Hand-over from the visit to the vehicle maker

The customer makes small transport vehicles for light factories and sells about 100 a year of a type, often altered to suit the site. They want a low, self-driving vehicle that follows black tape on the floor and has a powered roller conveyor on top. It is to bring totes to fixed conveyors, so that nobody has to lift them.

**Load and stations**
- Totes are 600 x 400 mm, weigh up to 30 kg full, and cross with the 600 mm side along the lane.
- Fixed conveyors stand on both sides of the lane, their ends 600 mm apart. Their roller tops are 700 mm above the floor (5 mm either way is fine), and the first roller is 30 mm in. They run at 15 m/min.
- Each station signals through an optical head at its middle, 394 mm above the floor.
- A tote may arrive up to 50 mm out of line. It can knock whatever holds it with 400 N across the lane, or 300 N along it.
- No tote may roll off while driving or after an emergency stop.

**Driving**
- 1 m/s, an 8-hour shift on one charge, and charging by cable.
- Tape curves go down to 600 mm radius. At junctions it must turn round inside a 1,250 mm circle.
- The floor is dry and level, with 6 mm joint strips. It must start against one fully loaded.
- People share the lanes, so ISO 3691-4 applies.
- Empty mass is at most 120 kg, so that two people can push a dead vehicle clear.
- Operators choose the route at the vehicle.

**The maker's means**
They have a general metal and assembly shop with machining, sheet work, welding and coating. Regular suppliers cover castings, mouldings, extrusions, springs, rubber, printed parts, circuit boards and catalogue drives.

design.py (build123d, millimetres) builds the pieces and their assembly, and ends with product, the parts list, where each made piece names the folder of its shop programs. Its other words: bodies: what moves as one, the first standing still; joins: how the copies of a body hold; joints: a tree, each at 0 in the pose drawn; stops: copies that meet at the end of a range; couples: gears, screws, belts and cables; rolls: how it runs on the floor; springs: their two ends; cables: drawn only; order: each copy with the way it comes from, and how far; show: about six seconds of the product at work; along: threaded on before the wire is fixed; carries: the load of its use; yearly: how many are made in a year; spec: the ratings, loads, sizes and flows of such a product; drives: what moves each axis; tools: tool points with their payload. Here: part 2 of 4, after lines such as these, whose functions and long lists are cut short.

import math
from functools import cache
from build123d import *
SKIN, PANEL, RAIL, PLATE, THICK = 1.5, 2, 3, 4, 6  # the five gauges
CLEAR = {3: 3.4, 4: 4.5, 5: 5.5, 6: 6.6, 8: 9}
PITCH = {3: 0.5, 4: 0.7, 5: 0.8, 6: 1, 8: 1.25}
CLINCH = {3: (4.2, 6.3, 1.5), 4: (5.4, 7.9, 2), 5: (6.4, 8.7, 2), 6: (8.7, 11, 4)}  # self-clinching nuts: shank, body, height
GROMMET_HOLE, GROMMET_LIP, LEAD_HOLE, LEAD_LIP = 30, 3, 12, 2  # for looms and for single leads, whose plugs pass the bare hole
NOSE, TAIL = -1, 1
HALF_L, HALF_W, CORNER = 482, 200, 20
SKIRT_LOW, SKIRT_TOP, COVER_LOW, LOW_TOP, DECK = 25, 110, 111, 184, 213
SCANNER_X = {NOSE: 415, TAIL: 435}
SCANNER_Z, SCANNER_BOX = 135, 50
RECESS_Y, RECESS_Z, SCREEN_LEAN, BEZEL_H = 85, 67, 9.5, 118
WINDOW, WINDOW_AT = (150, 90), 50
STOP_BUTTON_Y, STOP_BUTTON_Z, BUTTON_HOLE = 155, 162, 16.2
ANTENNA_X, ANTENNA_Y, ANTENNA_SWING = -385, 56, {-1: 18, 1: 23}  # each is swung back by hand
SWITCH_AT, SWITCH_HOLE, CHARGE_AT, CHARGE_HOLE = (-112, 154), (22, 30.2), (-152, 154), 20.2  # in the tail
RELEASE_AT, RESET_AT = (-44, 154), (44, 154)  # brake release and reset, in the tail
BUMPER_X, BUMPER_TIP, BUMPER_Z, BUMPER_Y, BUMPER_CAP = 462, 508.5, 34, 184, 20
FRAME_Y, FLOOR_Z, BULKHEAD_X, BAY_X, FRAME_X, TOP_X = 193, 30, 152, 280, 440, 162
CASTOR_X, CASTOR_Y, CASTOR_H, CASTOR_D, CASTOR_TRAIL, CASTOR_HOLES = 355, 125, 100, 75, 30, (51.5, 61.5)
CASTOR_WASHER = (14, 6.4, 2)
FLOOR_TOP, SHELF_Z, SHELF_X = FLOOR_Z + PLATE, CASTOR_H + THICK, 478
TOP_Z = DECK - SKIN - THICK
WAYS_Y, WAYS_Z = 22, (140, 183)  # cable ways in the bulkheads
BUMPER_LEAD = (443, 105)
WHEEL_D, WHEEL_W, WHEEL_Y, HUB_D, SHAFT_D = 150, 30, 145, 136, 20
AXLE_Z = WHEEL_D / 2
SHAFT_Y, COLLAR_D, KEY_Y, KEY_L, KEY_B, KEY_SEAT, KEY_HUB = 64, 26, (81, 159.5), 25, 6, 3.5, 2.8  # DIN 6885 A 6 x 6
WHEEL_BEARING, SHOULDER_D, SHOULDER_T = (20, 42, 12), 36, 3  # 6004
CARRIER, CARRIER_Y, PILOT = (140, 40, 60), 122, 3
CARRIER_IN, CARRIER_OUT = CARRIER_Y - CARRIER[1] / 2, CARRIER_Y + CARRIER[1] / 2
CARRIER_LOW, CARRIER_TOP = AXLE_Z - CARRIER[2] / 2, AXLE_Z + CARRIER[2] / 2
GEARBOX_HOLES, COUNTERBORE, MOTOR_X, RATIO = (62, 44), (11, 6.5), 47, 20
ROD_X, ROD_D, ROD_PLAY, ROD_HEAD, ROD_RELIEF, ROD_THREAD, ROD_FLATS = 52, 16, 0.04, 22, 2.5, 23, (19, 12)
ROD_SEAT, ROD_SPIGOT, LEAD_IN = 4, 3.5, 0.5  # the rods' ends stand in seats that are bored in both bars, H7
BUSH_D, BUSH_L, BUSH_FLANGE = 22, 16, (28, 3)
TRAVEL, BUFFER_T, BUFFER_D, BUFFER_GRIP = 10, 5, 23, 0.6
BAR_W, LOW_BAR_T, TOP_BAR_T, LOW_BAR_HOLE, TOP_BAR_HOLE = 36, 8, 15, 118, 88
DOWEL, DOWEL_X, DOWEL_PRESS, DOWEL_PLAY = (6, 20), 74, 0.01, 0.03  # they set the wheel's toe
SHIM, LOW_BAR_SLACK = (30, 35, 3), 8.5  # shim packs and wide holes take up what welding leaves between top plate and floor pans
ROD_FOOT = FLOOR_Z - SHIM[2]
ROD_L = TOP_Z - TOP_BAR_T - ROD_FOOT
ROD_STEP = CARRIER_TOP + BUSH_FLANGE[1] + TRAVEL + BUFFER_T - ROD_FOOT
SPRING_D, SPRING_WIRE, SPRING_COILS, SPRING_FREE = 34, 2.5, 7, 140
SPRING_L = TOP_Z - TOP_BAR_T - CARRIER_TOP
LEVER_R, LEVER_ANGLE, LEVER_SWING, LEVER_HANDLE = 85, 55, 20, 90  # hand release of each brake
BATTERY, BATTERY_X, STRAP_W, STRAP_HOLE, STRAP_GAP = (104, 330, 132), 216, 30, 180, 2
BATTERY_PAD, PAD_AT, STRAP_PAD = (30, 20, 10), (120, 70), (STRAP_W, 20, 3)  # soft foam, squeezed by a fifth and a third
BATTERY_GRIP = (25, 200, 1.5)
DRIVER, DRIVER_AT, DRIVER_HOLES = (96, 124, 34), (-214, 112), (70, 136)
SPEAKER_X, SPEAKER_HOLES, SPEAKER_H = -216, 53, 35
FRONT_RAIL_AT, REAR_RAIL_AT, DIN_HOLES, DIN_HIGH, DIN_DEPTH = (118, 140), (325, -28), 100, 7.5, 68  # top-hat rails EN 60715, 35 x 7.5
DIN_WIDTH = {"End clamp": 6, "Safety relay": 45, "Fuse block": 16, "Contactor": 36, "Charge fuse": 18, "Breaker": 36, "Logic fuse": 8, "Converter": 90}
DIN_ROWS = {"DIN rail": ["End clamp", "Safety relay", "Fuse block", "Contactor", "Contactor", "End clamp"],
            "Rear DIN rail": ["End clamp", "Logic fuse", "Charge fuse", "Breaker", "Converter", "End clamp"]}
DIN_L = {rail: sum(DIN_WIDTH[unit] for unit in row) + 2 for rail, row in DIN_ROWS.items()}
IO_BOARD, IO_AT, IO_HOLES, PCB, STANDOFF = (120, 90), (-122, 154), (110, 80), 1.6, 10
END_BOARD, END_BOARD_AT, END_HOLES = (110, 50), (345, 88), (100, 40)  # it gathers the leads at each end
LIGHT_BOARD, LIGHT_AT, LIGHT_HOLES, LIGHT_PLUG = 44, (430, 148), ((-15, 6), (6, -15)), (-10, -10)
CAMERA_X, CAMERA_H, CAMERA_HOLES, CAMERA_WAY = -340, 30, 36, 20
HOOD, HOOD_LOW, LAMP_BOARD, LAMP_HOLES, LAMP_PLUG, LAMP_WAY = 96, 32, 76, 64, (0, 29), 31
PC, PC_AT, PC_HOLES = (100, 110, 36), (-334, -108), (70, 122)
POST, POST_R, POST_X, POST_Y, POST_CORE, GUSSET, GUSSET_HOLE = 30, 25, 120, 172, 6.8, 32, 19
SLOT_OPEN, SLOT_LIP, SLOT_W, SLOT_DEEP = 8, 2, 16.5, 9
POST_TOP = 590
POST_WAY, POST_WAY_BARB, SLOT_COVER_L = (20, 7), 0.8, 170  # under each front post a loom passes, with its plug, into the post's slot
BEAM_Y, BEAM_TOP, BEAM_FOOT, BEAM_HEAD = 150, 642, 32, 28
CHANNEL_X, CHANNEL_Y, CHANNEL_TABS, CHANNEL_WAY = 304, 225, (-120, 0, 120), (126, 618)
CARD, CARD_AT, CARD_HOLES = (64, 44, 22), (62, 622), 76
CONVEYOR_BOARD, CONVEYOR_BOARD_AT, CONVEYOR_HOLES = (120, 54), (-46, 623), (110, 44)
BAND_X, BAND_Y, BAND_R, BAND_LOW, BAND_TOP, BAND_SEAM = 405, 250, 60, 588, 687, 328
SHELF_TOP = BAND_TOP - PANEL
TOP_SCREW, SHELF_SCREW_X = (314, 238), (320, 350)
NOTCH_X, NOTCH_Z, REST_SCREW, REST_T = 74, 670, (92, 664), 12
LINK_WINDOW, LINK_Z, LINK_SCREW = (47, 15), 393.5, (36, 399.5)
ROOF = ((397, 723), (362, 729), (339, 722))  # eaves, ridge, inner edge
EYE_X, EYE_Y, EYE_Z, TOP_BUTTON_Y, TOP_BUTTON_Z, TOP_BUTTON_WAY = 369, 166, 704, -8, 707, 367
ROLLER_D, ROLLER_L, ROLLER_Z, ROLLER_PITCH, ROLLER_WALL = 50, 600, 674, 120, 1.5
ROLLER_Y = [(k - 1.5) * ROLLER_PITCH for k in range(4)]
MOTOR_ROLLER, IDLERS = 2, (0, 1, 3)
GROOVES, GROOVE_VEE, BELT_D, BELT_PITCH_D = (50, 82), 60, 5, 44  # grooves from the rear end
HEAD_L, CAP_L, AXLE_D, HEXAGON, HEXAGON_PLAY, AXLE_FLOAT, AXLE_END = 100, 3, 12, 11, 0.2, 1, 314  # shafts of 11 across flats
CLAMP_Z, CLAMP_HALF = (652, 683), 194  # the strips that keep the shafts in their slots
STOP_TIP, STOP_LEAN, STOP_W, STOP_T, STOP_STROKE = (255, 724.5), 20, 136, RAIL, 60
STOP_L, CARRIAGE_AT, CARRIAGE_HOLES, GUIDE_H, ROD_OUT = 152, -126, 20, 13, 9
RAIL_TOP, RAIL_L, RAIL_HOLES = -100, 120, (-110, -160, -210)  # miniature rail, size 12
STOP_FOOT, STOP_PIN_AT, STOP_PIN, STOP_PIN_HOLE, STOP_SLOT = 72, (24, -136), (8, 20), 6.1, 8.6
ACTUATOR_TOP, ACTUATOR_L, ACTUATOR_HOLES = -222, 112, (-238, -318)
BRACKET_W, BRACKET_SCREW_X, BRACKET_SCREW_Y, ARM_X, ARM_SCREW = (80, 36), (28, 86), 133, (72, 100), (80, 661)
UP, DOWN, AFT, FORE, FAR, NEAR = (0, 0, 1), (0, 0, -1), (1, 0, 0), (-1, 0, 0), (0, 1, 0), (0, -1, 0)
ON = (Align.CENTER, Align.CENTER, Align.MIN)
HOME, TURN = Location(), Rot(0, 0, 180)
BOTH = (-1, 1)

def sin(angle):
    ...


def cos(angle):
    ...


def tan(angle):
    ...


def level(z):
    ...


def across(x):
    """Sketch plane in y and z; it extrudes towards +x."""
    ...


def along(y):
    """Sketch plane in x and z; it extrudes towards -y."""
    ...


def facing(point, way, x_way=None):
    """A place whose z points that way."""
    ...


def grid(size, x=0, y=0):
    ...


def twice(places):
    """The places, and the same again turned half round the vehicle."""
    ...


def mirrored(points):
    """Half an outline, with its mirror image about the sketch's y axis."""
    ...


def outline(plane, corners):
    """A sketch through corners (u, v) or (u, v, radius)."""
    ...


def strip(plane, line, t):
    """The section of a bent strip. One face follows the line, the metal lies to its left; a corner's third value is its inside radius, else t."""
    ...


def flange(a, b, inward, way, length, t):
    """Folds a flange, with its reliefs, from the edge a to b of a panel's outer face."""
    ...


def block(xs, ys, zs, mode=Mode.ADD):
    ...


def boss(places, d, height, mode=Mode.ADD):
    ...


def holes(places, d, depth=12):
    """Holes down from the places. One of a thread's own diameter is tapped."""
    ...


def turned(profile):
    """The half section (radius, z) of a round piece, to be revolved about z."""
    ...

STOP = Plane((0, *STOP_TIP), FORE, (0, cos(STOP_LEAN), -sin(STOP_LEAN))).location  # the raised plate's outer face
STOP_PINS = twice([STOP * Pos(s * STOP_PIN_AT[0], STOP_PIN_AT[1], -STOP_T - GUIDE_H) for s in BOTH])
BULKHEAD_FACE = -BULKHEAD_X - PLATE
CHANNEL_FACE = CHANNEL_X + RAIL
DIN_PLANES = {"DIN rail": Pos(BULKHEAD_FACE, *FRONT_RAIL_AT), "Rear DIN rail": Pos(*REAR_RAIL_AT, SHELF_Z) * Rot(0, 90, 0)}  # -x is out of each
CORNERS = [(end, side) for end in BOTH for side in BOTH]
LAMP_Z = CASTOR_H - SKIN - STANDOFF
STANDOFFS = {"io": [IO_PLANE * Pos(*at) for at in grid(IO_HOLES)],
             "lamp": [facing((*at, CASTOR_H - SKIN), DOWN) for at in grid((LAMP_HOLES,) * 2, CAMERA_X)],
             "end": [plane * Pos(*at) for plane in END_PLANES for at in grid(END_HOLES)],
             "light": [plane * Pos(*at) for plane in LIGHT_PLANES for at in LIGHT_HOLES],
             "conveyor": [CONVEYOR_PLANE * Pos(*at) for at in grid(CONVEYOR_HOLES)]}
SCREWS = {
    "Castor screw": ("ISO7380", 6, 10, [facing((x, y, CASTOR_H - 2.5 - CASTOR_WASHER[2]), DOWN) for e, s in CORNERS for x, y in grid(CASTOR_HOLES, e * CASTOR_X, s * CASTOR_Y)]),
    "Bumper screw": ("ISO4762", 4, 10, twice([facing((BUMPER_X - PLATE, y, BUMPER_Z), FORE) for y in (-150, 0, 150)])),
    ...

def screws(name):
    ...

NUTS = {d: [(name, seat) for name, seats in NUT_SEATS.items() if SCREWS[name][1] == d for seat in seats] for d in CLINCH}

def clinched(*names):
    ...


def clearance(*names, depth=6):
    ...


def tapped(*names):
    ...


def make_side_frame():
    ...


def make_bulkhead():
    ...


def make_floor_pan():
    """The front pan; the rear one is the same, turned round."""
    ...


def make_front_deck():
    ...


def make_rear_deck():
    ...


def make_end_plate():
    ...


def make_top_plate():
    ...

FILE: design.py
def make_camera_hood():
    h = HOOD / 2
    with BuildPart() as hood:
        with Locations((CAMERA_X, 0, CASTOR_H - SKIN)):
            Box(HOOD - 5 * SKIN, HOOD - 5 * SKIN, SKIN, align=ON)
        for turn in (0, 90, 180, 270):
            out, by, middle = Vector(cos(turn), sin(turn)), Vector(-sin(turn), cos(turn)) * (h - 4 * SKIN), Vector(CAMERA_X, 0, CASTOR_H)
            flange(middle + out * h - by, middle + out * h + by, -out, DOWN, CASTOR_H - HOOD_LOW, SKIN)
        holes([Pos(CAMERA_X, 0, CASTOR_H)], CAMERA_WAY)
        holes([Pos(CAMERA_X, LAMP_WAY, CASTOR_H)], LEAD_HOLE + 2 * LEAD_LIP)
        holes(STANDOFFS["lamp"], CLEAR[3])
    return hood.part


# ================================================================ drive unit
def make_carrier():
    """About the wheel's axis, which is z; z = 0 is the gearbox's face, y is upright."""
    long, thick, high = CARRIER
    seat = WHEEL_BEARING[1]
    with BuildPart() as carrier:
        Box(long, high, thick, align=ON)
        bore = [(0, 0), (seat / 2 + 0.5, 0), (seat / 2, 0.5), (seat / 2, thick - SHOULDER_T), (SHOULDER_D / 2, thick - SHOULDER_T), (SHOULDER_D / 2, thick), (0, thick)]
        revolve(turned(bore), Axis.Z, mode=Mode.SUBTRACT)
        with Locations((0, 0, thick)), GridLocations(*GEARBOX_HOLES, 2, 2):
            CounterBoreHole(CLEAR[6] / 2, COUNTERBORE[0] / 2, COUNTERBORE[1])
        with Locations(*(facing((x * ROD_X, y * high / 2, thick / 2), (0, y, 0)) for x, y in CORNERS)):
            CounterSinkHole(BUSH_D / 2, BUSH_D / 2 + 0.5, counter_sink_angle=90)
    return carrier.part


def make_guide_rod():
    """z = 0 is the top of the low bar; the foot and the spigot stand in the bars' seats."""
    r, head, relief, top = (ROD_D - ROD_PLAY) / 2, ROD_HEAD / 2, ROD_STEP - ROD_RELIEF, ROD_L + ROD_SPIGOT  # undercut DIN 509 E 0.6 x 0.3
    with BuildPart() as rod:
        revolve(turned([(0, -ROD_SEAT), (r - LEAD_IN, -ROD_SEAT), (r, LEAD_IN - ROD_SEAT), (r, relief), (r - 0.3, relief + 1.1), (r - 0.3, ROD_STEP, 0.6), (head, ROD_STEP),
                        (head, ROD_L), (r, ROD_L), (r, top - LEAD_IN), (r - LEAD_IN, top), (0, top)]), Axis.Z)
        for s in BOTH:  # flats for a spanner
            block((-head, head), (s * ROD_FLATS[0] / 2, s * ROD_HEAD), (ROD_L - ROD_FLATS[1], ROD_L), Mode.SUBTRACT)
        blind_thread([Pos(0, 0, top), facing((0, 0, -ROD_SEAT), DOWN)], 8, ROD_THREAD)
    return rod.part


def blind_thread(places, d, depth):
    """A tapped hole, and the core hole that runs on under it."""
    core, deep = core_hole(d, depth)
    holes(places, d, depth)
    holes(places, core, deep)
    with Locations(*places), Locations((0, 0, -deep)):
        Cone(core / 2, 0, core / 2 / tan(59), rotation=(180, 0, 0), align=ON, mode=Mode.SUBTRACT)


def core_hole(d, depth):
    return round(d - PITCH[d] + 0.01, 1), depth + 4 * PITCH[d]


def rod_bar(t, half):
    """z = 0 is the face that the rods stand on. Their two seats are bored in one set-up, at the pitch of the carrier's bushes."""
    with BuildSketch() as bar:
        RectangleRounded(2 * half, BAR_W, 5)
    extrude(bar.sketch, -t)
    with GridLocations(2 * ROD_X, 0, 2, 1):
        CounterSinkHole(ROD_D / 2, ROD_D / 2 + LEAD_IN, ROD_SEAT, counter_sink_angle=90)
    holes([Pos(s * ROD_X, 0) for s in BOTH], CLEAR[8], t)


def make_top_bar():
    with BuildPart() as bar:
        rod_bar(TOP_BAR_T, TOP_BAR_HOLE + 14)
        holes([Pos(s * TOP_BAR_HOLE, 0) for s in BOTH], CLEAR[5], TOP_BAR_T)
        holes([Pos(s * DOWEL_X, 0) for s in BOTH], DOWEL[0] - DOWEL_PRESS, TOP_BAR_T)
    return bar.part


def make_low_bar():
    with BuildPart() as bar:
        rod_bar(LOW_BAR_T, LOW_BAR_HOLE + 12)
        holes([Pos(s * TOP_BAR_HOLE, 0) for s in BOTH], 16)  # the key for the top bar's screws passes here
        holes([Pos(s * LOW_BAR_HOLE, 0) for s in BOTH], LOW_BAR_SLACK)
    return bar.part


def ring(outer, inner, height):
    with BuildPart() as part:
        Cylinder(outer / 2, height, align=ON)
        Hole(inner / 2)
    return part.part


def make_buffer():
    return ring(BUFFER_D, ROD_D - BUFFER_GRIP, BUFFER_T)  # stretched over the rod


def make_spring():
    return ring(SPRING_D, SPRING_D - 2 * SPRING_WIRE, SPRING_L)


def make_wheel_washer():
    return ring(30, CLEAR[8], RAIL)


CIRCLIP_Y, CIRCLIP_GROOVE = CARRIER_IN + PILOT, (19, 1.3)  # DIN 471 20 x 1.2
COLLAR_Y = CARRIER_OUT - SHOULDER_T
SPACER_D, SPACER_L = WHEEL_BEARING[1] - 0.1, COLLAR_Y - CIRCLIP_Y - 2 * WHEEL_BEARING[2]
INNER_SPACER_BORE = SHAFT_D + 0.2
SHAFT_END, SHAFT_SLIP, SHAFT_THREAD = WHEEL_Y + WHEEL_W - 0.5, 0.03, 19
SHAFT_SEAT = SHAFT_D + 0.008  # k5


def make_bearing_spacer():
    return ring(SPACER_D, SHOULDER_D, SPACER_L)


def make_inner_spacer():
    return ring(COLLAR_D, INNER_SPACER_BORE, SPACER_L)  # between the inner rings, as long as the spacer between the outer ones


def make_wheel_shaft():
    """z is the distance from the vehicle's middle; the keyways face +x."""
    r, slip, collar, groove = SHAFT_SEAT / 2, (SHAFT_D - SHAFT_SLIP) / 2, COLLAR_D / 2, CIRCLIP_Y - CIRCLIP_GROOVE[1]
    profile = [(0, SHAFT_Y), (slip - 1, SHAFT_Y), (slip, SHAFT_Y + 1), (slip, groove), (CIRCLIP_GROOVE[0] / 2, groove), (CIRCLIP_GROOVE[0] / 2, CIRCLIP_Y),
               (r, CIRCLIP_Y), (r, COLLAR_Y), (collar, COLLAR_Y), (collar, WHEEL_Y), (slip, WHEEL_Y), (slip, SHAFT_END - 1), (slip - 1, SHAFT_END), (0, SHAFT_END)]
    with BuildPart() as shaft:
        revolve(turned(profile), Axis.Z)
        with BuildSketch(across(SHAFT_D / 2 - KEY_SEAT)):
            with Locations(*((0, y) for y in KEY_Y)):
                SlotOverall(KEY_L, KEY_B, rotation=90)
        extrude(amount=KEY_B, mode=Mode.SUBTRACT)
        blind_thread([Pos(0, 0, SHAFT_END)], 8, SHAFT_THREAD)
    return shaft.part


# ================================================================ conveyor frame and stops
def make_beam():
    with BuildPart() as beam:
        line = [(BEAM_Y + RAIL - BEAM_HEAD - RAIL, BEAM_TOP - RAIL), (BEAM_Y, BEAM_TOP - RAIL), (BEAM_Y, POST_TOP), (BEAM_Y + BEAM_FOOT, POST_TOP)]
        extrude(strip(Plane.YZ, line, RAIL), CHANNEL_X, both=True)
        clearance("Beam screw")
        clinched("Bracket screw")
    return beam.part


def roller_channel(end):
    x, top, out = end * CHANNEL_X, SHELF_TOP - PANEL, (end, 0, 0)
    half, seat = (HEXAGON + HEXAGON_PLAY) / 2, ROLLER_Z - HEXAGON / 2 / cos(30)
    slot = [(half + 1, top), (half, top - 1), (half, seat + half * tan(30))]
    with BuildPart() as channel:
        block((x, end * CHANNEL_FACE), (-CHANNEL_Y, CHANNEL_Y), (POST_TOP, top))
        flange((x, -CHANNEL_Y, POST_TOP), (x, CHANNEL_Y, POST_TOP), UP, out, SHELF_SCREW_X[1] + 10 - CHANNEL_X, RAIL)
        for y in CHANNEL_TABS:
            flange((x, y - 22, top), (x, y + 22, top), DOWN, out, SHELF_SCREW_X[0] + 10 - CHANNEL_X, RAIL)
        for y in ROLLER_Y:  # each roller's hexagon shaft drops into a slot
            extrude(outline(across(x), [*((y + u, z) for u, z in slot), (y, seat), *((y - u, z) for u, z in slot[::-1])]), RAIL, dir=out, mode=Mode.SUBTRACT)
        clinched("Shelf screw", "Clamp screw")
        if end == NOSE:
            holes([facing((x, s * CHANNEL_WAY[0], CHANNEL_WAY[1]), AFT) for s in BOTH], GROMMET_HOLE)
            holes(STANDOFFS["conveyor"], 3)
            clinched("Card screw")
    return channel.part


def make_front_channel():
    return roller_channel(NOSE)


def make_rear_channel():
    return roller_channel(TAIL)


def make_axle_clamp():
    """A strip that goes over the ends of all four shafts, and keeps them down in the channel's slots."""
    low, top = CLAMP_Z
    with BuildPart() as clamp:
        with BuildSketch(across(-CHANNEL_FACE)):
            with Locations((0, (low + top) / 2)):
                RectangleRounded(2 * CLAMP_HALF, top - low, 4)
            with Locations(*((y, top) for y in CHANNEL_TABS)):  # round the channel's tabs
                RectangleRounded(52, 18, 2, mode=Mode.SUBTRACT)
            with Locations(*((y, ROLLER_Z) for y in ROLLER_Y)):
                RegularPolygon((HEXAGON + HEXAGON_PLAY) / 2, 6, major_radius=False, rotation=30, mode=Mode.SUBTRACT)
        extrude(amount=-RAIL)
        clearance("Clamp screw")
    return clamp.part


def make_stop_plate():
    with BuildPart() as plate:
        half = [(STOP_FOOT / 2, -STOP_L), (STOP_W / 2, -75), (STOP_W / 2, 0, 2)]
        extrude(outline(level(-STOP_T), mirrored(half)), STOP_T)
        flange((-14, -STOP_L, -STOP_T), (14, -STOP_L, -STOP_T), FAR, UP, STOP_T + ROD_OUT + 7, STOP_T)
        holes([Pos(*at) for at in grid((CARRIAGE_HOLES,) * 2, 0, CARRIAGE_AT)], CLEAR[3])
        holes([facing((0, STOP_T - STOP_L, ROD_OUT), FAR)], CLEAR[4], 4)
        with BuildSketch():
            with Locations(*((s * STOP_PIN_AT[0], STOP_PIN_AT[1] + STOP_STROKE / 2) for s in BOTH)):
                SlotOverall(STOP_STROKE + STOP_PIN[0], STOP_SLOT, rotation=90)
        extrude(amount=-STOP_T, mode=Mode.SUBTRACT)
    return plate.part


def make_stop_bracket():
    low = (STOP * Pos(0, ACTUATOR_TOP - ACTUATOR_L, -STOP_T - GUIDE_H - PLATE)).position
    back, rest = BEAM_Y - BEAM_HEAD, BAND_Y - PANEL - REST_T
    line = [(back, BEAM_TOP), (low.Y + (BEAM_TOP - low.Z) * tan(STOP_LEAN), BEAM_TOP), (low.Y, low.Z)]
    wide, slim = (w / 2 for w in BRACKET_W)
    with BuildPart() as bracket:  # a tongue down for the rail and the actuator, two arms out for the rest
        extrude(strip(Plane.YZ, line, PLATE), wide, both=True)
        taper = outline(Plane(STOP), mirrored([(slim, ACTUATOR_TOP - ACTUATOR_L), (wide, RAIL_TOP - 20), (wide, 0)]))
        extrude(taper, BEAM_Y, both=True, mode=Mode.INTERSECT)
        block((-ARM_X[1], ARM_X[1]), (back, BEAM_Y + 10), (BEAM_TOP, BEAM_TOP + PLATE))
        for s in BOTH:
            arm = strip(across(s * ARM_X[0]), [(back, BEAM_TOP), (rest, BEAM_TOP), (rest, NOTCH_Z - 1)], PLATE)
            extrude(arm, s * (ARM_X[1] - ARM_X[0]), dir=AFT)
        clearance("Bracket screw", "Rest screw")
        holes(screws("Actuator screw")[:2], CLEAR[4])
        holes(STOP_PINS[:2], STOP_PIN_HOLE)
        tapped("Rail screw")
    return bracket.part


def make_stop_rest():
    with BuildPart() as rest:  # 0.8 behind the stop plate, it takes a tote's knock; it also steadies the housing's side
        extrude(outline(along(BAND_Y - PANEL), mirrored([(REST_SCREW[0] + 9, NOTCH_Z - 17, 3), (REST_SCREW[0] + 9, NOTCH_Z, 3)])), REST_T)
        tapped("Fitting screw", "Rest screw")
    return rest.part


# ================================================================ circuit boards
def board(size, fixings, window=0):
    with BuildPart() as pcb:
        with BuildSketch():
            RectangleRounded(*size, 2)
        extrude(amount=PCB)
        holes([Pos(*at, PCB) for at in fixings], 3.2)
        if window:
            Hole(window / 2)
    return pcb.part


def make_io_board():
    return board(IO_BOARD, grid(IO_HOLES))


def make_end_board():
    return board(END_BOARD, grid(END_HOLES))


def make_conveyor_board():
    return board(CONVEYOR_BOARD, grid(CONVEYOR_HOLES))


def make_light_board():
    return board((LIGHT_BOARD,) * 2, LIGHT_HOLES)


def make_lamp_board():
    return board((LAMP_BOARD,) * 2, grid((LAMP_HOLES,) * 2), CAMERA_WAY)


# ================================================================ standard parts
@cache
def make_screw(standard, d, length):
    r = d / 2
    shank = [(r, 0.6 - length), (r - 0.6, -length), (0, -length)]
    with BuildPart() as screw:
        if standard == "ISO4762":
            head, top, key = {3: 5.5, 4: 7, 5: 8.5, 6: 10, 8: 13}[d] / 2, d, {3: 2.5, 4: 3, 5: 4, 6: 5, 8: 6}[d]
            revolve(turned([(0, top), (head - d / 10, top), (head, 0.9 * top), (head, 0), (r, 0), *shank]), Axis.Z)
        else:
            head, top, key = {3: 5.7, 4: 7.6, 5: 9.5, 6: 10.5, 8: 14}[d] / 2, 0.55 * d, {3: 2, 4: 2.5, 5: 3, 6: 4, 8: 5}[d]
            with BuildSketch(Plane.XZ):
                with BuildLine():
                    Polyline((head, 0.15 * top), (head, 0), (r, 0), *shank, (0, top), (0.45 * head, top))
                    RadiusArc((0.45 * head, top), (head, 0.15 * top), head)
                make_face()
            revolve(axis=Axis.Z)
        with BuildSketch(level(top)):
            RegularPolygon(key / 2, 6, major_radius=False)
        extrude(amount=-0.38 * d, mode=Mode.SUBTRACT)
    return screw.part


def make_clinch_nut(d):
    shank, body, high = CLINCH[d]
    with BuildPart() as nut:
        revolve(turned([(d / 2, -0.9), (shank / 2, -0.9), (shank / 2, 0), (body / 2, 0), (body / 2, high), (d / 2, high)]), Axis.Z)
    return nut.part


def make_standoff():
    with BuildPart() as standoff:
        with BuildSketch():
            RegularPolygon(2.75, 6, major_radius=False)
        extrude(amount=STANDOFF)
        boss([Pos(0, 0, -6)], 3, 6)
        holes([Pos(0, 0, STANDOFF)], 3, 6)
    return standoff.part


def make_key():
    with BuildPart() as key:
        with BuildSketch():
            SlotOverall(KEY_L, KEY_B)
        extrude(amount=KEY_B)
    return key.part


def make_dowel():
    r, length = DOWEL[0] / 2, DOWEL[1]
    with BuildPart() as dowel:
        revolve(turned([(0, 0), (r - 0.6, 0), (r, 0.6), (r, length - 0.6), (r - 0.6, length), (0, length)]), Axis.Z)
    return dowel.part


def make_bush():
    """z = 0 is the underside of its flange."""
    bore, body, rim, thick = ROD_D / 2, BUSH_D / 2, BUSH_FLANGE[0] / 2, BUSH_FLANGE[1]
    with BuildPart() as bush:
        revolve(turned([(bore, thick - BUSH_L), (body, thick - BUSH_L), (body, 0), (rim, 0), (rim, thick), (bore, thick)]), Axis.Z)
    return bush.part


def make_shim_pack():
    with BuildPart() as pack:  # its leaves are drawn as one
        with BuildSketch():
            RectangleRounded(*SHIM[:2], 3)
            with Locations((0, -SHIM[1] / 2)):
                SlotCenterToCenter(SHIM[1], 9, rotation=90, mode=Mode.SUBTRACT)
        extrude(amount=SHIM[2])
    return pack.part


def make_stop_pin():
    """Shoulder screw ISO 7379; its shoulder seats on z = 0."""
    r, length = STOP_PIN[0] / 2, STOP_PIN[1]
    with BuildPart() as pin:
        revolve(turned([(0, -11), (2.4, -11), (3, -10.4), (3, -2.6), (2.3, -2.6), (2.3, 0), (r, 0), (r, length), (6.5, length), (6.5, length + 5),
                        (6, length + 5.5), (0, length + 5.5)]), Axis.Z)
        with BuildSketch(level(length + 5.5)):
            RegularPolygon(2, 6, major_radius=False)
        extrude(amount=-3.3, mode=Mode.SUBTRACT)
    return pin.part


def make_lock_nut():
    with BuildPart() as nut:
        add(panel_nut(10, 6, 5.2))
        revolve(turned([(3, 5.2), (4.7, 5.2), (4, 7), (3, 7)]), Axis.Z)
    return nut.part


def make_circlip():
    inner = CIRCLIP_GROOVE[0] / 2
    with BuildPart() as clip:
        with BuildSketch():
            with Locations((0, 0.5)):
                Circle(inner + 2.1)
            with Locations((0, -inner - 1)):
                RectangleRounded(11.6, 5, 1)
            Circle(inner, mode=Mode.SUBTRACT)
            Rectangle(3.6, 2 * inner, align=(Align.CENTER, Align.MAX), mode=Mode.SUBTRACT)
            with Locations((-3.8, -inner - 1.3), (3.8, -inner - 1.3)):
                Circle(1, mode=Mode.SUBTRACT)
        extrude(amount=1.2)
    return clip.part


def bearing(sizes, race):
    """The inner and the outer ring, which part at the diameter of the inner ring's shoulder."""
    bore, outside, wide = sizes
    return ring(race, bore, wide), ring(outside, race + 0.2, wide)


def make_grommet(panel, hole=GROMMET_HOLE, lip=GROMMET_LIP):
    r, barb = hole / 2, lip / 3
    with BuildPart() as grommet:
        revolve(turned([(r - lip, -2.5), (r - 0.5, -2.5), (r + barb, -0.6), (r + barb, 0), (r, 0), (r, panel), (r + lip, panel), (r + lip, panel + 2, 1), (r - lip, panel + 2)]), Axis.Z)
    return grommet.part


def make_post_grommet():
    """Its flange lies under the top plate, whose underside is z = 0; the barbs at its two ends line the centre cover's hole."""
    long, wide = POST_WAY
    with BuildPart() as grommet:
        for size, low, high in (((long + 3, wide + 2), -SKIN, 0), ((long, wide), 0, THICK), ((long + 2 * POST_WAY_BARB, wide), THICK, THICK + SKIN)):
            with BuildSketch(level(low)):
                RectangleRounded(*size, 1.5)
            extrude(amount=high - low)
        with BuildSketch():
            RectangleRounded(long - 1.6, wide - 1.6, 1)
        extrude(amount=2 * THICK, both=True, mode=Mode.SUBTRACT)
    return grommet.part


def make_slot_cover():
    """It lies flush in a post's slot, whose mouth is at y = 0."""
    w = SLOT_OPEN / 2
    half = [(w, 0), (w, SLOT_LIP), (w + 0.4, SLOT_LIP), (w - 0.4, SLOT_LIP + 1.2), (w - 0.8, SLOT_LIP + 1.2), (w - 0.8, 0.8)]
    with BuildPart() as cover:
        extrude(outline(Plane.XY, mirrored(half)), SLOT_COVER_L)
    return cover.part


def make_slot_nut():
    with BuildPart() as nut:
        extrude(outline(Plane.XZ, mirrored([(3.9, 1), (3.9, 0), (7.5, 0), (7.5, -2), (5, -4.5)])), 7, both=True)
        Hole(3)
    return nut.part


def make_gusset():
    with BuildPart() as gusset:
        extrude(outline(Plane.XZ, [(0, 0), (GUSSET, 0), (GUSSET, PLATE), (PLATE, GUSSET), (0, GUSSET)]), 10, both=True)
        block((PLATE, GUSSET), (-7.5, 7.5), (PLATE, GUSSET), Mode.SUBTRACT)
        holes([Pos(GUSSET_HOLE, 0, PLATE), facing((PLATE, 0, GUSSET_HOLE), AFT)], CLEAR[6])
    return gusset.part


# ================================================================ bought units of the running gear
CASTOR_AXLE = (CASTOR_TRAIL, 0, CASTOR_D / 2 - CASTOR_H)


def make_castor_plate():
    with BuildPart() as plate:
        with BuildSketch():
            RectangleRounded(67, 77, 6)
        extrude(amount=-2.5)
        holes([Pos(*at) for at in grid(CASTOR_HOLES)], 8.2)
        revolve(turned([(0, -2.5), (18, -2.5), (23, -6.8), (5, -6.8), (5, -14.2), (7.4, -14.2), (5, -16.6), (0, -16.6)]), Axis.Z)  # race and king pin
    return plate.part


def make_castor_fork():
    x, _, z = CASTOR_AXLE
    with BuildPart() as fork:
        extrude(strip(Plane.YZ, mirrored([(-16, -CASTOR_H), (-16, -14, 3.5)]), 2.5), CASTOR_D, both=True)
        extrude(outline(Plane.XZ, [(-25, -11), (-25, -20), (x + 2, z - 18, 10), (x + 16, z - 2, 10), (25, -20), (25, -11)]), 20, both=True, mode=Mode.INTERSECT)
        revolve(turned([(0, -11.5), (25, -11.5), (23, -7), (0, -7)]), Axis.Z)
        holes([HOME], 10.2, 20)
        boss([facing((x, -20.5, z), FAR)], 8, 41)
        boss([facing((x, s * 18.5, z), (0, s, 0)) for s in BOTH], 13, 2.5)  # riveted axle
    return fork.part


def make_castor_wheel():
    r = CASTOR_D / 2
    half = [(4.1, 15.8), (9, 15.8), (9, 5), (25, 5), (25, 12.5), (r, 12.5, 4)]
    with BuildPart() as wheel:
        revolve(turned([*half, *((p[0], -p[1], *p[2:]) for p in half[::-1])]), Axis.Z)
    return wheel.part


def make_hub():
    r, rim = SHAFT_D / 2, HUB_D / 2
    with BuildPart() as hub:  # keyway DIN 6885
        revolve(turned([(r + 0.8, 0), (rim, 0), (rim, WHEEL_W), (r, WHEEL_W), (r, 0.8)]), Axis.Z)
        block((0, r + KEY_HUB), (-KEY_B / 2, KEY_B / 2), (0, WHEEL_W), Mode.SUBTRACT)
    return hub.part


def make_tyre():
    r, rim = WHEEL_D / 2, HUB_D / 2
    with BuildPart() as tyre:
        revolve(turned([(rim, 0), (r, 0, 5), (r, WHEEL_W, 5), (rim, WHEEL_W)]), Axis.Z)
    return tyre.part


# The gearmotor lies about the wheel's axis, which is z; z = 0 is the face on the carrier, and y is up.
GEARBOX_L, MOTOR_L, BRAKE_L, ENCODER_L, MOTOR_W = 50, 55, 28, 12, 90
MOTOR_PLUG, BRAKE_PLUG, ENCODER_PLUG = (-MOTOR_X, 53, -77), (-MOTOR_X, 43, -123), (-MOTOR_X, 29, -139)
LEVER = Pos(-MOTOR_X, 0, -GEARBOX_L - MOTOR_L - 7) * Rot(0, 0, 180 - LEVER_ANGLE)  # the release ring's outer face; x runs along its arm
LEVER_T, LEVER_RING, LEVER_TOOTH = 4, (32, 38), (29, 10)  # the ring's radii; its tooth's radius and angle


def make_gearbox():
    with BuildPart() as case:
        for grow, z, depth, mode in ((0, 0, GEARBOX_L, Mode.ADD), (-4, -12, GEARBOX_L - 18, Mode.SUBTRACT)):
            with BuildSketch(level(z)):
                with Locations((-MOTOR_X / 2, 0)):
                    RectangleRounded(MOTOR_W + MOTOR_X + 2 * grow, MOTOR_W + 2 * grow, 12 + grow)
            extrude(amount=-depth, mode=mode)
        boss([HOME], WHEEL_BEARING[1] - 0.04, PILOT)
        holes([Pos(0, 0, PILOT)], 34, PILOT)
        holes([HOME], 30.1, GEARBOX_L - 3)
        boss([Pos(-MOTOR_X, 0, -GEARBOX_L)], 12.1, GEARBOX_L - 6, Mode.SUBTRACT)
        holes([Pos(*at) for at in grid(GEARBOX_HOLES)], 6, 13)
    return case.part


def make_gearbox_output():
    with BuildPart() as output:  # hollow shaft and last wheel; the teeth and the stages between are left out
        revolve(turned([(0, -46.9), (15, -46.9), (15, -43.9), (40.5, -43.9), (40.5, -31), (20, -31), (20, -12.1), (15, -12.1), (15, -1), (0, -1)]), Axis.Z)
        holes([HOME], SHAFT_D, 40)
        block((-KEY_B / 2, KEY_B / 2), (0, SHAFT_D / 2 + KEY_HUB), (-40, 0), Mode.SUBTRACT)
    return output.part


def make_motor_stator():
    with BuildPart() as stator:
        with BuildSketch(level(-GEARBOX_L)):
            with Locations((-MOTOR_X, 0)):
                RectangleRounded(MOTOR_W, MOTOR_W, 10)
        extrude(amount=-MOTOR_L)
        boss([Pos(-MOTOR_X, 0, 6 - GEARBOX_L - MOTOR_L)], 51, MOTOR_L - 12, Mode.SUBTRACT)
        holes([Pos(-MOTOR_X, 0, -GEARBOX_L)], 12.1, MOTOR_L)
        boss([facing(MOTOR_PLUG, NEAR)], 16, 9)
    return stator.part


def make_motor_rotor():
    back = -GEARBOX_L - MOTOR_L
    with BuildPart() as rotor:  # with its pinion, brake disc and code disc
        boss([Pos(0, 0, back - BRAKE_L - 7)], 12, BRAKE_L - back - 0.2)
        boss([Pos(0, 0, back + 6.2)], 50, MOTOR_L - 12.4)
        boss([Pos(0, 0, back - 8)], 52, 4)
        boss([Pos(0, 0, back - BRAKE_L - 6)], 36, 2)
    return rotor.part


def sector(radii, z, height, start, angle):
    """A piece of a ring about z, from one angle on."""
    with BuildPart() as piece:
        revolve(outline(Plane.XZ.rotated((0, 0, start)), [(radii[0], z), (radii[1], z), (radii[1], z + height), (radii[0], z + height)]), Axis.Z, angle)
    return piece.part


def make_motor_brake():
    face, (tooth, wide) = Pos(-MOTOR_X, 0, -GEARBOX_L - MOTOR_L), LEVER_TOOTH
    groove = ring(72, 2 * LEVER_RING[0] - 0.1, LEVER_T + 0.2)
    notch = sector((tooth - 0.1, LEVER_RING[0]), -0.1, LEVER_T + 0.2, -wide / 2 - LEVER_SWING, wide + LEVER_SWING)
    with BuildPart() as brake:
        boss([face * Pos(0, 0, -BRAKE_L)], 70, BRAKE_L)
        boss([face * Pos(0, 0, -8.2)], 54, 4.4, Mode.SUBTRACT)
        holes([face], 12.4, BRAKE_L)
        boss([facing(BRAKE_PLUG, NEAR)], 12, 10)
        add([LEVER * Pos(0, 0, -0.1) * groove, LEVER * notch], mode=Mode.SUBTRACT)
    return brake.part


def make_brake_lever():
    """Swung to its detent, it lifts the armature against the brake's springs. Its handle points at the side hatch."""
    tooth = sector((LEVER_TOOTH[0], LEVER_RING[0] + 1), 0, LEVER_T, -LEVER_TOOTH[1] / 2, LEVER_TOOTH[1])
    with BuildPart() as lever:  # the ramps, the armature and the detent are left out
        with BuildSketch():
            Circle(LEVER_RING[1])
            with Locations((LEVER_R / 2, 0)):
                SlotCenterToCenter(LEVER_R, 14)
            Circle(LEVER_RING[0], mode=Mode.SUBTRACT)
        extrude(amount=LEVER_T)
        add(tooth)
        boss([facing((LEVER_R, 0, 0), DOWN)], 10, LEVER_HANDLE)
    return lever.part


def make_motor_encoder():
    face = Pos(-MOTOR_X, 0, -GEARBOX_L - MOTOR_L - BRAKE_L)
    with BuildPart() as encoder:
        boss([face * Pos(0, 0, -ENCODER_L)], 46, ENCODER_L)
        holes([face], 40, ENCODER_L - 3)
        boss([facing(ENCODER_PLUG, NEAR)], 9, 8)
    return encoder.part


# ================================================================ bought units of the conveyor
GROOVE_ROOT = BELT_PITCH_D / 2 - BELT_D / 2 / sin(GROOVE_VEE / 2)  # where the flanks would meet
GROOVE_FLOOR = (BELT_PITCH_D - BELT_D) / 2 - 0.1
ROLLER_LEAD_X = -CHANNEL_FACE - 15


def belt_groove(z):
    flank = [(r, (r - GROOVE_ROOT) * tan(GROOVE_VEE / 2)) for r in (GROOVE_FLOOR, ROLLER_D / 2 + 1)]
    return turned([*((r, z + w) for r, w in flank), *((r, z - w) for r, w in flank[::-1])])


def make_roller_shell():
    """The tube of a motor roller or of an idler."""
    with BuildPart() as shell:
        r, h = ROLLER_D / 2, ROLLER_L / 2
        revolve(turned([(r - ROLLER_WALL, CAP_L - h), (r, CAP_L - h), (r, h), (AXLE_D / 2 + 0.05, h), (AXLE_D / 2 + 0.05, h - 8), (17, h - 8),
                        (17, h - HEAD_L), (r - ROLLER_WALL, h - HEAD_L)]), Axis.Z)
        for at in GROOVES:
            revolve(belt_groove(h - at), Axis.Z, mode=Mode.SUBTRACT)
    return shell.part


def make_roller_cap():
    r, h = ROLLER_D / 2, ROLLER_L / 2
    with BuildPart() as cap:  # the ball bearings inside each roller are left out
        revolve(turned([(AXLE_D / 2 + 0.05, -h), (r - 1, -h), (r, 1 - h), (r, CAP_L - h),
                        (r - ROLLER_WALL, CAP_L - h), (r - ROLLER_WALL, 18 - h), (AXLE_D / 2 + 0.05, 18 - h)]), Axis.Z)
    return cap.part


def roller_shaft(front):
    """Hexagon ends, and a collar that stops short of each channel."""
    with BuildSketch(level(front)) as hexagon:
        RegularPolygon(HEXAGON / 2, 6, major_radius=False, rotation=30)
    extrude(hexagon.sketch, AXLE_END - front)
    block((-HEXAGON, HEXAGON), (-HEXAGON, HEXAGON), (-ROLLER_L / 2 - 0.1, ROLLER_L / 2 + 0.1), Mode.SUBTRACT)
    Cylinder(AXLE_D / 2, ROLLER_L + 1)
    boss([facing((0, 0, s * (ROLLER_L / 2 + 0.1)), (0, 0, s)) for s in BOTH], 16, CHANNEL_X - AXLE_FLOAT - ROLLER_L / 2 - 0.1)


def make_roller_axle():
    with BuildPart() as axle:
        roller_shaft(-AXLE_END)
    return axle.part


def make_motor_roller_stator():
    with BuildPart() as stator:  # motor, brake, planetary gear and both shaft ends
        roller_shaft(ROLLER_LEAD_X)
        boss([Pos(0, 0, 18.2 - ROLLER_L / 2)], 45, 260)
    return stator.part


def make_stop_rail():
    foot = -STOP_T - GUIDE_H
    with BuildPart() as rail:
        block((-6, 6), (RAIL_TOP - RAIL_L, RAIL_TOP), (foot, foot + 8))
        for s in BOTH:
            block((s * 5, s * 6), (RAIL_TOP - RAIL_L, RAIL_TOP), (foot + 4.5, foot + 6.5), Mode.SUBTRACT)
        with Locations(*((0, at, foot + 8) for at in RAIL_HOLES)):
            CounterBoreHole(1.75, 3, 4.5)
    return rail.part

def make_stop_carriage():
    foot, ys = -STOP_T - GUIDE_H, (CARRIAGE_AT - 22.7, CARRIAGE_AT + 22.7)
    with BuildPart() as carriage:
        block((-13.5, 13.5), ys, (foot + 3, -STOP_T))
        block((-6.05, 6.05), ys, (foot, foot + 8.05), Mode.SUBTRACT)
        for s in BOTH:
            block((s * 5.05, s * 6.05), ys, (foot + 4.55, foot + 6.45))
        holes([Pos(*at, -STOP_T) for at in grid((CARRIAGE_HOLES,) * 2, 0, CARRIAGE_AT)], 3, 4)
    return carriage.part


def make_actuator():
    foot = -STOP_T - GUIDE_H
    with BuildPart() as case:  # the motor lies beside the screw
        extrude(outline(along(ACTUATOR_TOP), mirrored([(13, foot, 2), (13, ROD_OUT + 9, 8)])), ACTUATOR_L)
        holes([facing((0, ACTUATOR_TOP, ROD_OUT), FAR)], 9.1, 82.5)
        holes([facing((0, at, foot), DOWN) for at in ACTUATOR_HOLES], 4, 9)
    return case.part


def make_actuator_rod():
    with BuildPart() as rod:
        boss([facing((0, -STOP_L, ROD_OUT), NEAR)], 9, 90)
        holes([facing((0, -STOP_L, ROD_OUT), FAR)], 4, 11)
    return rod.part


def make_photo_eye():
    with BuildPart() as eye:  # it looks along x
        block((-10, 10), (-5.5, 5.5), (-12, 15))
        fillet(eye.edges().filter_by(Axis.Y), 1)
        boss([facing((10, 0, 5), AFT)], 7, 1)
        holes([facing((0, 5.5, dz), FAR) for dz in (-8, 10)], 3, 11)
    return eye.part


LINK_DEPTH = 40


def make_data_link():
    y = BAND_Y - PANEL
    with BuildPart() as link:
        block((-26, 26), (y - LINK_DEPTH, y), (LINK_Z - 10, LINK_Z + 13))
        block((-LINK_SCREW[0] - 6, LINK_SCREW[0] + 6), (y - 8, y), (LINK_SCREW[1] - 6, LINK_Z + 13))
        block((1 - LINK_WINDOW[0] / 2, LINK_WINDOW[0] / 2 - 1), (y, y + 1), (LINK_Z - 6.5, LINK_Z + 6.5))
        tapped("Fitting screw")
    return link.part


# ================================================================ bought units on the outside
def bumper_section(grow):
    x, tip = BUMPER_X + 8, BUMPER_TIP - 1.5 + grow
    half = [(x, 14 + grow), (x + 10, 14 + grow, 3), (x + 15, 10.5 + grow, 3), (tip, 10.5 + grow, 10 + grow)]
    return outline(Plane.XZ, [*((u, BUMPER_Z + v, *r) for u, v, *r in half), *((u, BUMPER_Z - v, *r) for u, v, *r in half[::-1])])


def make_bumper_rail():
    with BuildPart() as rail:
        block((BUMPER_X, BUMPER_X + 8), (-BUMPER_Y, BUMPER_Y), (BUMPER_Z - 15, BUMPER_Z + 15))
        tapped("Bumper screw")
    return rail.part


def make_bumper_edge():
    with BuildPart() as edge:
        extrude(bumper_section(0), BUMPER_Y, both=True)
        holes([facing((BUMPER_TIP - 13, BUMPER_Y, BUMPER_Z), FAR)], 14, 2 * BUMPER_Y)  # the switching chamber
    return edge.part


def make_bumper_cap():
    with BuildPart() as cap:
        extrude(bumper_section(1.5), BUMPER_CAP / 2, both=True)
        block((BUMPER_X, BUMPER_X + 8), (-BUMPER_CAP / 2, BUMPER_CAP / 2), (BUMPER_Z - 15.5, BUMPER_Z + 15.5))
        fillet([e for e in cap.edges() if abs(e.center().Y) > BUMPER_CAP / 2 - 0.1 and e.center().X > BUMPER_X + 1], 1.5)
    return cap.part


BUTTON_DEEP, BUTTON_TRAVEL = 20, 3


def make_button_body():
    with BuildPart() as body:
        revolve(turned([(0, -BUTTON_DEEP), (7.5, -BUTTON_DEEP), (7.5, -9), (8, -9), (8, 0), (12.5, 0), (12.5, 6, 1), (6.1, 6), (6.1, -2), (0, -2)]), Axis.Z)
    return body.part


def make_button_head():
    with BuildPart() as head:
        revolve(turned([(0, BUTTON_TRAVEL - 2), (6, BUTTON_TRAVEL - 2), (6, 6 + BUTTON_TRAVEL), (14.5, 6 + BUTTON_TRAVEL, 1), (14.5, 19, 4), (6, 21, 10), (0, 21)]), Axis.Z)
        with BuildSketch(level(8 + BUTTON_TRAVEL)):  # flutes, to twist it by
            with PolarLocations(16.3, 12):
                Circle(2.5)
        extrude(amount=12, mode=Mode.SUBTRACT)
    return head.part


SCANNER_PLUG = facing((-SCANNER_BOX / 2, 12, 22), FORE)


def make_scanner():
    h = SCANNER_BOX / 2
    with BuildPart() as scanner:
        with BuildSketch():
            RectangleRounded(2 * h, 2 * h, 4)
        extrude(amount=44)
        revolve(turned([(0, 44), (23, 44), (23, 50.5), (20.5, 51), (19.5, 68), (20.5, 68), (20.5, 72, 2), (0, 72)]), Axis.Z)
        boss([SCANNER_PLUG], 8, 4)
        holes([facing((s * 12, s * 16, 0), DOWN) for s in BOTH], 3, 8)
    return scanner.part


def make_antenna():
    with BuildPart() as antenna:
        revolve(turned([(0, 0), (6, 0), (6, 3), (5, 4), (5, 26), (0, 26)]), Axis.Z)
        with Locations(facing((0, 0, 29.5), (cos(2), 0, -sin(2)))), Locations((0, 0, -10)):
            add(antenna_rod())
        holes([facing((0, 0, 0), DOWN)], 6.35, 9)
        holes([facing((0, 0, 0), DOWN)], 9.6, 2)  # over the jack's nut
    return antenna.part


def antenna_rod():
    with BuildPart() as rod:
        revolve(turned([(0, 0), (9.5, 0, 6), (9.5, 132, 7), (0, 132)]), Axis.Z)
    return rod.part


JACK_DEEP = 10


def make_antenna_jack():
    with BuildPart() as jack:
        revolve(turned([(0, 8), (3.175, 8), (3.175, -SKIN), (5, -SKIN), (5, -4), (2.5, -4), (2.5, -JACK_DEEP), (0, -JACK_DEEP)]), Axis.Z)
    return jack.part


DISPLAY_T = 18
DISPLAY_PLUG = facing((45, 92, -PANEL - DISPLAY_T), DOWN)


def make_display():
    with BuildPart() as display:
        block((2 - RECESS_Y, RECESS_Y - 2), (1, 112), (-PANEL - DISPLAY_T, -PANEL))
        holes([Pos(s * 51, 103, 0) for s in BOTH], 4, 10)
        boss([DISPLAY_PLUG], 10, 5)
    return display.part


def make_display_glass():
    with BuildPart() as glass:
        Box(WINDOW[0] - 5, WINDOW[1] - 7, 0.8, align=ON)
    return glass.part


SWITCH_DEEP, CHARGE_DEEP, CHARGE_PROUD, RESET_DEEP, RESET_TRAVEL = 22, 14, 11.5, 26, 2.5


def make_rocker_switch():
    w, h = SWITCH_HOLE[0] / 2, SWITCH_HOLE[1] / 2
    with BuildPart() as switch:
        block((-12.5, 12.5), (-16, 16), (0, 2))
        extrude(outline(Plane.YZ, [(-12, 2), (12, 2), (12, 7), (0, 4), (-12, 3.5)]), 9, both=True)
        extrude(outline(Plane.YZ, mirrored([(h - 0.1, 0), (h - 0.1, -SKIN), (h + 0.6, -SKIN), (h - 0.1, -8), (h - 0.1, -SWITCH_DEEP)])), w - 0.1, both=True)
    return switch.part


def make_reset_body():
    with BuildPart() as body:
        revolve(turned([(0, -RESET_DEEP), (7, -RESET_DEEP), (7, -15), (8, -15), (8, 0), (9, 0), (9, 1.2), (8.2, 2),
                        (6.1, 2), (6.1, -0.5 - RESET_TRAVEL), (0, -0.5 - RESET_TRAVEL)]), Axis.Z)
    return body.part


def make_reset_plunger():
    with BuildPart() as plunger:
        revolve(turned([(0, -0.5), (6, -0.5), (6, 2.3, 0.25), (0, 2.3)]), Axis.Z)
    return plunger.part


def make_charge_socket():
    with BuildPart() as socket:  # its four contacts are sleeves, sunk in the insulator
        revolve(turned([(0, -CHARGE_DEEP), (10, -CHARGE_DEEP), (10, -4), (12, -4), (12, -SKIN), (10, -SKIN), (10, CHARGE_PROUD), (0, CHARGE_PROUD)]), Axis.Z)
        holes([Pos(*at, CHARGE_PROUD) for at in grid((7, 7))], 2.6, 10)
        block((-1, 1), (7, 8.5), (2, CHARGE_PROUD), Mode.SUBTRACT)  # keyway
    return socket.part


def make_charge_cap():
    with BuildPart() as cap:  # it is stretched over the socket's barrel
        revolve(turned([(9.8, 3), (12, 3), (12, CHARGE_PROUD + 2, 1), (0, CHARGE_PROUD + 2), (0, CHARGE_PROUD), (9.8, CHARGE_PROUD)]), Axis.Z)
    return cap.part


def panel_nut(flats, bore, height):
    with BuildPart() as nut:
        with BuildSketch():
            RegularPolygon(flats / 2, 6, major_radius=False)
            Circle(bore / 2, mode=Mode.SUBTRACT)
        extrude(amount=height)
    return nut.part


# ================================================================ bought electrics
def cased_unit(size, ears, fixings, d, plugs, plug_h):
    """A case on a foot plate, with its keyed plugs in their sockets."""
    with BuildSketch() as case:
        RectangleRounded(*size[:2], 3)
    extrude(case.sketch, size[2])
    Box(*ears, RAIL, align=ON)
    holes([Pos(*at, RAIL) for at in fixings], CLEAR[d])
    with Locations(*((*at, size[2]) for at in plugs)):
        Box(11, 11, plug_h, align=ON)


DRIVER_PLUGS = {"motor": (-36, -42), "encoder": (-36, -14), "signal": (-36, 14), "supply": (-36, 42)}
PC_PLUGS = {"antenna 1": (-36, 40), "antenna 2": (-20, 40), "camera": (0, 40), "display": (20, 40), "io": (10, -38), "supply": (35, -38)}
CARD_PLUGS = {"supply": (-22, -8), "motor": (0, 10), "signal": (22, -8)}
BATTERY_PLUGS, BATTERY_PLUG = {"main": (-34, -84), "charge": (-34, -124)}, (24, 20, 24)
PLUG_UP, TERMINAL_Z, TERMINAL_H, TERMINAL_L = 8, 32, 8, 20


def make_motor_driver():
    with BuildPart() as driver:
        cased_unit(DRIVER, (DRIVER[0], DRIVER_HOLES[1] + 10), grid(DRIVER_HOLES), 4, DRIVER_PLUGS.values(), PLUG_UP)
        with Locations((12, 0, DRIVER[2])), GridLocations(0, 10, 1, 11):
            Box(64, 6, 16, mode=Mode.SUBTRACT)  # cooling ribs
    return driver.part


def make_pc():
    with BuildPart() as pc:
        cased_unit(PC, (PC[0] - 16, PC_HOLES[1] + 10), grid(PC_HOLES), 4, PC_PLUGS.values(), PLUG_UP)
        with Locations((0, 0, PC[2])), GridLocations(0, 8, 1, 7):
            Box(PC[0], 4, 12, mode=Mode.SUBTRACT)  # cooling ribs
    return pc.part


def make_roller_card():
    with BuildPart() as card:
        cased_unit(CARD, (CARD_HOLES + 11, CARD[1] - 20), [(s * CARD_HOLES / 2, 0) for s in BOTH], 4, CARD_PLUGS.values(), PLUG_UP)
    return card.part


def make_camera():
    with BuildPart() as camera:
        cased_unit((28, 28, CAMERA_H), (CAMERA_HOLES + 8,) * 2, grid((CAMERA_HOLES,) * 2), 3, [(0, 0)], PLUG_UP)
        boss([facing((0, 0, 0), DOWN)], 16, 24)  # wide-angle lens
    return camera.part


def make_battery():
    with BuildPart() as battery:
        Box(*BATTERY, align=ON)
        fillet(battery.edges(), 4)
        with Locations(*((*at, BATTERY[2]) for at in BATTERY_PLUGS.values())):
            Box(*BATTERY_PLUG, align=ON)
        with Locations((0, 0, BATTERY[2])):  # a webbing handle, flat under the strap; its ends slide up when it is pulled
            Box(*BATTERY_GRIP, align=ON)
    return battery.part


def make_pad(size):
    with BuildPart() as pad:
        Box(*size, align=ON)
    return pad.part


def make_speaker():
    with BuildPart() as speaker:
        with BuildSketch():
            RectangleRounded(66, 66, 6)
        extrude(amount=PANEL)
        revolve(turned([(0, PANEL), (30, PANEL), (18, 21), (22.5, 21), (22.5, SPEAKER_H), (0, SPEAKER_H)]), Axis.Z)
        Cone(27, 10, 14, align=ON, mode=Mode.SUBTRACT)
        holes([Pos(*at, PANEL) for at in grid((SPEAKER_HOLES,) * 2)], 3.6)
    return speaker.part


def make_din_rail(length):
    with BuildPart() as rail:
        line = [(-6.5, -17.5), (-6.5, -13.5, 0.4), (0, -13.5, 0.4), (0, 13.5, 0.4), (-6.5, 13.5, 0.4), (-6.5, 17.5)]
        extrude(strip(Plane.XZ, line, 1), length / 2, both=True)
        holes([facing((-1, s * DIN_HOLES / 2, 0), FORE) for s in BOTH], 5.2)
    return rail.part


def din_case(width, height, depth):
    """It snaps behind the rail's lips; x = 0 is the rail's face."""
    half = [(0, 17.6), (1.05, 17.6), (1.05, 16.9), (3, 17.6), (3, height / 2), (-depth, height / 2, 3)]
    extrude(outline(Plane.XZ, [*half, *((p[0], -p[1], *p[2:]) for p in half[::-1])]), width / 2 - 0.2, both=True)


def make_din_unit(name):
    with BuildPart() as unit:
        din_case(DIN_WIDTH[name], 90, DIN_DEPTH)
        block((-DIN_DEPTH - 5, -DIN_DEPTH), (-3, 3), (-5, 5))  # lever or indicator
        with Locations(*((-DIN_DEPTH - TERMINAL_H / 2, 0, s * TERMINAL_Z) for s in BOTH)):
            Box(TERMINAL_H, DIN_WIDTH[name] - 2, TERMINAL_L)  # plug-in terminals
    return unit.part


def make_end_clamp():
    with BuildPart() as clamp:
        din_case(DIN_WIDTH["End clamp"], 48, 28)
    return clamp.part


# ================================================================ where the pieces go
AXLE = facing((0, 0, AXLE_Z), FAR, UP)  # z runs out along the right wheel's axle, x is up
GEARMOTOR = facing((0, CARRIER_IN, AXLE_Z), FAR, FORE)
ROD_FEET = [Pos(s * ROD_X, CARRIER_Y, ROD_FOOT) for s in BOTH]
BUSHES = twice([facing((s * ROD_X, CARRIER_Y, z), way) for z, way in ((CARRIER_LOW, DOWN), (CARRIER_TOP, UP)) for s in BOTH])
ROLLERS = [facing((0, y, ROLLER_Z), AFT, FAR) for y in ROLLER_Y]
IDLER_AXES = [ROLLERS[k] for k in IDLERS]
CASTORS = [Pos(e * CASTOR_X, s * CASTOR_Y, CASTOR_H) for e, s in CORNERS]
BUTTONS = [facing((e * HALF_L, STOP_BUTTON_Y, STOP_BUTTON_Z), (e, 0, 0)) for e in BOTH] + [facing((-ROOF[0][0], TOP_BUTTON_Y, TOP_BUTTON_Z), FORE)]
JACKS = [Pos(ANTENNA_X, s * ANTENNA_Y, LOW_TOP) * Rot(0, 0, s * (90 - ANTENNA_SWING[s])) for s in BOTH]
SCANNERS = [Pos(e * SCANNER_X[e], 0, SCANNER_Z) * Rot(0, 0, 90 - 90 * e) for e in BOTH]
DIN_PLACES = [(unit, rail, DIN_PLANES[rail] * Pos(-DIN_HIGH, 1 - DIN_L[rail] / 2 + sum(DIN_WIDTH[u] for u in row[:k]) + DIN_WIDTH[unit] / 2, 0))
              for rail, row in DIN_ROWS.items() for k, unit in enumerate(row)]
DIN_UNITS = {name: [place for unit, _, place in DIN_PLACES if unit == name] for name in DIN_WIDTH}
DRIVERS = [Pos(DRIVER_AT[0], s * DRIVER_AT[1], FLOOR_TOP) for s in (1, -1)]  # right, left
PC_PLANE = Pos(*PC_AT, SHELF_Z)
CHARGE_PLANE, SWITCH_PLANE, RELEASE_PLANE, RESET_PLANE = (facing((HALF_L, *at), AFT, FAR) for at in (CHARGE_AT, SWITCH_AT, RELEASE_AT, RESET_AT))
LAMP_PLANE = facing((CAMERA_X, 0, LAMP_Z), DOWN, FORE)
WHEEL_BEARINGS = twice([AXLE * Pos(0, 0, y) for y in (CIRCLIP_Y, COLLAR_Y - WHEEL_BEARING[2])])
GROMMETS = [facing((e * BULKHEAD_X, s * WAYS_Y, z), (e, 0, 0)) for e, z in ((NOSE, WAYS_Z[0]), (NOSE, WAYS_Z[1]), (TAIL, WAYS_Z[1])) for s in BOTH]
DECK_WAYS = [Pos(CAMERA_X, LAMP_WAY, CASTOR_H), *(Pos(e * BUMPER_LEAD[0], e * BUMPER_LEAD[1], CASTOR_H) for e in BOTH)]
BATTERY_PADS = [facing((x, s * PAD_AT[0], PAD_AT[1]), way, UP) for x, way in ((-BULKHEAD_FACE, AFT), (BAY_X - PLATE, FORE)) for s in BOTH]
STRAP_PADS = [facing((BATTERY_X, s * (BATTERY[1] / 2 - 14), FLOOR_TOP + BATTERY[2] + STRAP_GAP), DOWN, AFT) for s in BOTH]
BELTS = [Pos(ROLLER_L / 2 - GROOVES[k % 2], ROLLER_Y[k], ROLLER_Z) for k in range(3)]


def corner_copies(z):
    """A corner piece lies at two corners as drawn, and upside down at the other two. z is its middle."""
    return twice([HOME, Pos(0, 0, 2 * z) * Rot(180, 0, 0)])


def make_belt():
    with BuildPart() as belt:
        with BuildSketch(Plane.YZ, mode=Mode.PRIVATE) as loop:
            with Locations((ROLLER_PITCH / 2, 0)):
                SlotCenterToCenter(ROLLER_PITCH, BELT_PITCH_D)
        path = loop.sketch.wire()
        with BuildSketch(Plane(path @ 0, z_dir=path % 0)):
            Circle(BELT_D / 2)
        sweep(path=path)
    return belt.part


def placed(piece, places):
    return [place * piece for place in places]


def on_rail(name):
    return placed(make_din_unit(name), DIN_UNITS[name])


def fitted(name):
    return placed(make_screw(*SCREWS[name][:3]), screws(name))


def pressed_in(d):
    return placed(make_clinch_nut(d), [seat for _, seat in NUTS[d]])


if __name__ == "__main__":
    wheel_inner, wheel_outer = bearing(WHEEL_BEARING, 27)
    assembly = Compound(children=[
        *placed(make_side_frame(), twice([HOME])),  # Side frame
        *placed(make_bulkhead(), twice([HOME])),  # Bulkhead
        *placed(make_floor_pan(), twice([HOME])),  # Floor pan
        HOME * make_front_deck(),  # Front deck-1
        HOME * make_rear_deck(),  # Rear deck-1
        *placed(make_end_plate(), twice([HOME])),  # End plate
        HOME * make_top_plate(),  # Top plate-1
        *placed(make_castor_plate(), CASTORS),  # Castor plate
        *placed(make_castor_fork(), CASTORS),  # Castor fork
        *placed(make_castor_wheel(), [c * facing(CASTOR_AXLE, FAR) for c in CASTORS]),  # Castor wheel
        *placed(ring(*CASTOR_WASHER), [place * Pos(0, 0, -CASTOR_WASHER[2]) for place in screws("Castor screw")]),  # Castor washer
        *placed(make_top_bar(), twice([facing((0, CARRIER_Y, TOP_Z - TOP_BAR_T), DOWN, AFT)])),  # Top bar
        *placed(make_dowel(), twice([Pos(s * DOWEL_X, CARRIER_Y, TOP_Z - TOP_BAR_T) for s in BOTH])),  # Dowel
        *placed(make_low_bar(), twice([Pos(0, CARRIER_Y, ROD_FOOT)])),  # Low bar
        *placed(make_shim_pack(), twice([Pos(s * LOW_BAR_HOLE, CARRIER_Y, ROD_FOOT) for s in BOTH])),  # Shim pack
        *placed(ring(*CASTOR_WASHER), [place * Pos(0, 0, -CASTOR_WASHER[2]) for place in screws("Low bar screw")]),  # Low bar washer
        *placed(make_guide_rod(), twice(ROD_FEET)),  # Guide rod
        *placed(make_buffer(), twice([foot * Pos(0, 0, z) for z in (0, ROD_STEP - BUFFER_T) for foot in ROD_FEET])),  # Buffer
        *placed(make_spring(), twice([foot * Pos(0, 0, CARRIER_TOP - ROD_FOOT) for foot in ROD_FEET])),  # Spring
        *placed(make_carrier(), twice([GEARMOTOR])),  # Carrier
        *placed(make_bush(), BUSHES),  # Bush
        *placed(wheel_outer, WHEEL_BEARINGS),  # Wheel bearing outer ring
        *placed(wheel_inner, WHEEL_BEARINGS),  # Wheel bearing inner ring
        *placed(make_bearing_spacer(), twice([AXLE * Pos(0, 0, CIRCLIP_Y + WHEEL_BEARING[2])])),  # Bearing spacer
        *placed(make_inner_spacer(), twice([AXLE * Pos(0, 0, CIRCLIP_Y + WHEEL_BEARING[2])])),  # Inner spacer
        *placed(make_wheel_shaft(), twice([AXLE])),  # Wheel shaft
        *placed(make_circlip(), twice([AXLE * Pos(0, 0, CIRCLIP_Y - 1.2)])),  # Circlip
        *placed(make_key(), twice([facing((0, y, AXLE_Z + SHAFT_D / 2 - KEY_SEAT), UP, FAR) for y in KEY_Y])),  # Key
        *placed(make_hub(), twice([AXLE * Pos(0, 0, WHEEL_Y)])),  # Hub
        *placed(make_tyre(), twice([AXLE * Pos(0, 0, WHEEL_Y)])),  # Tyre
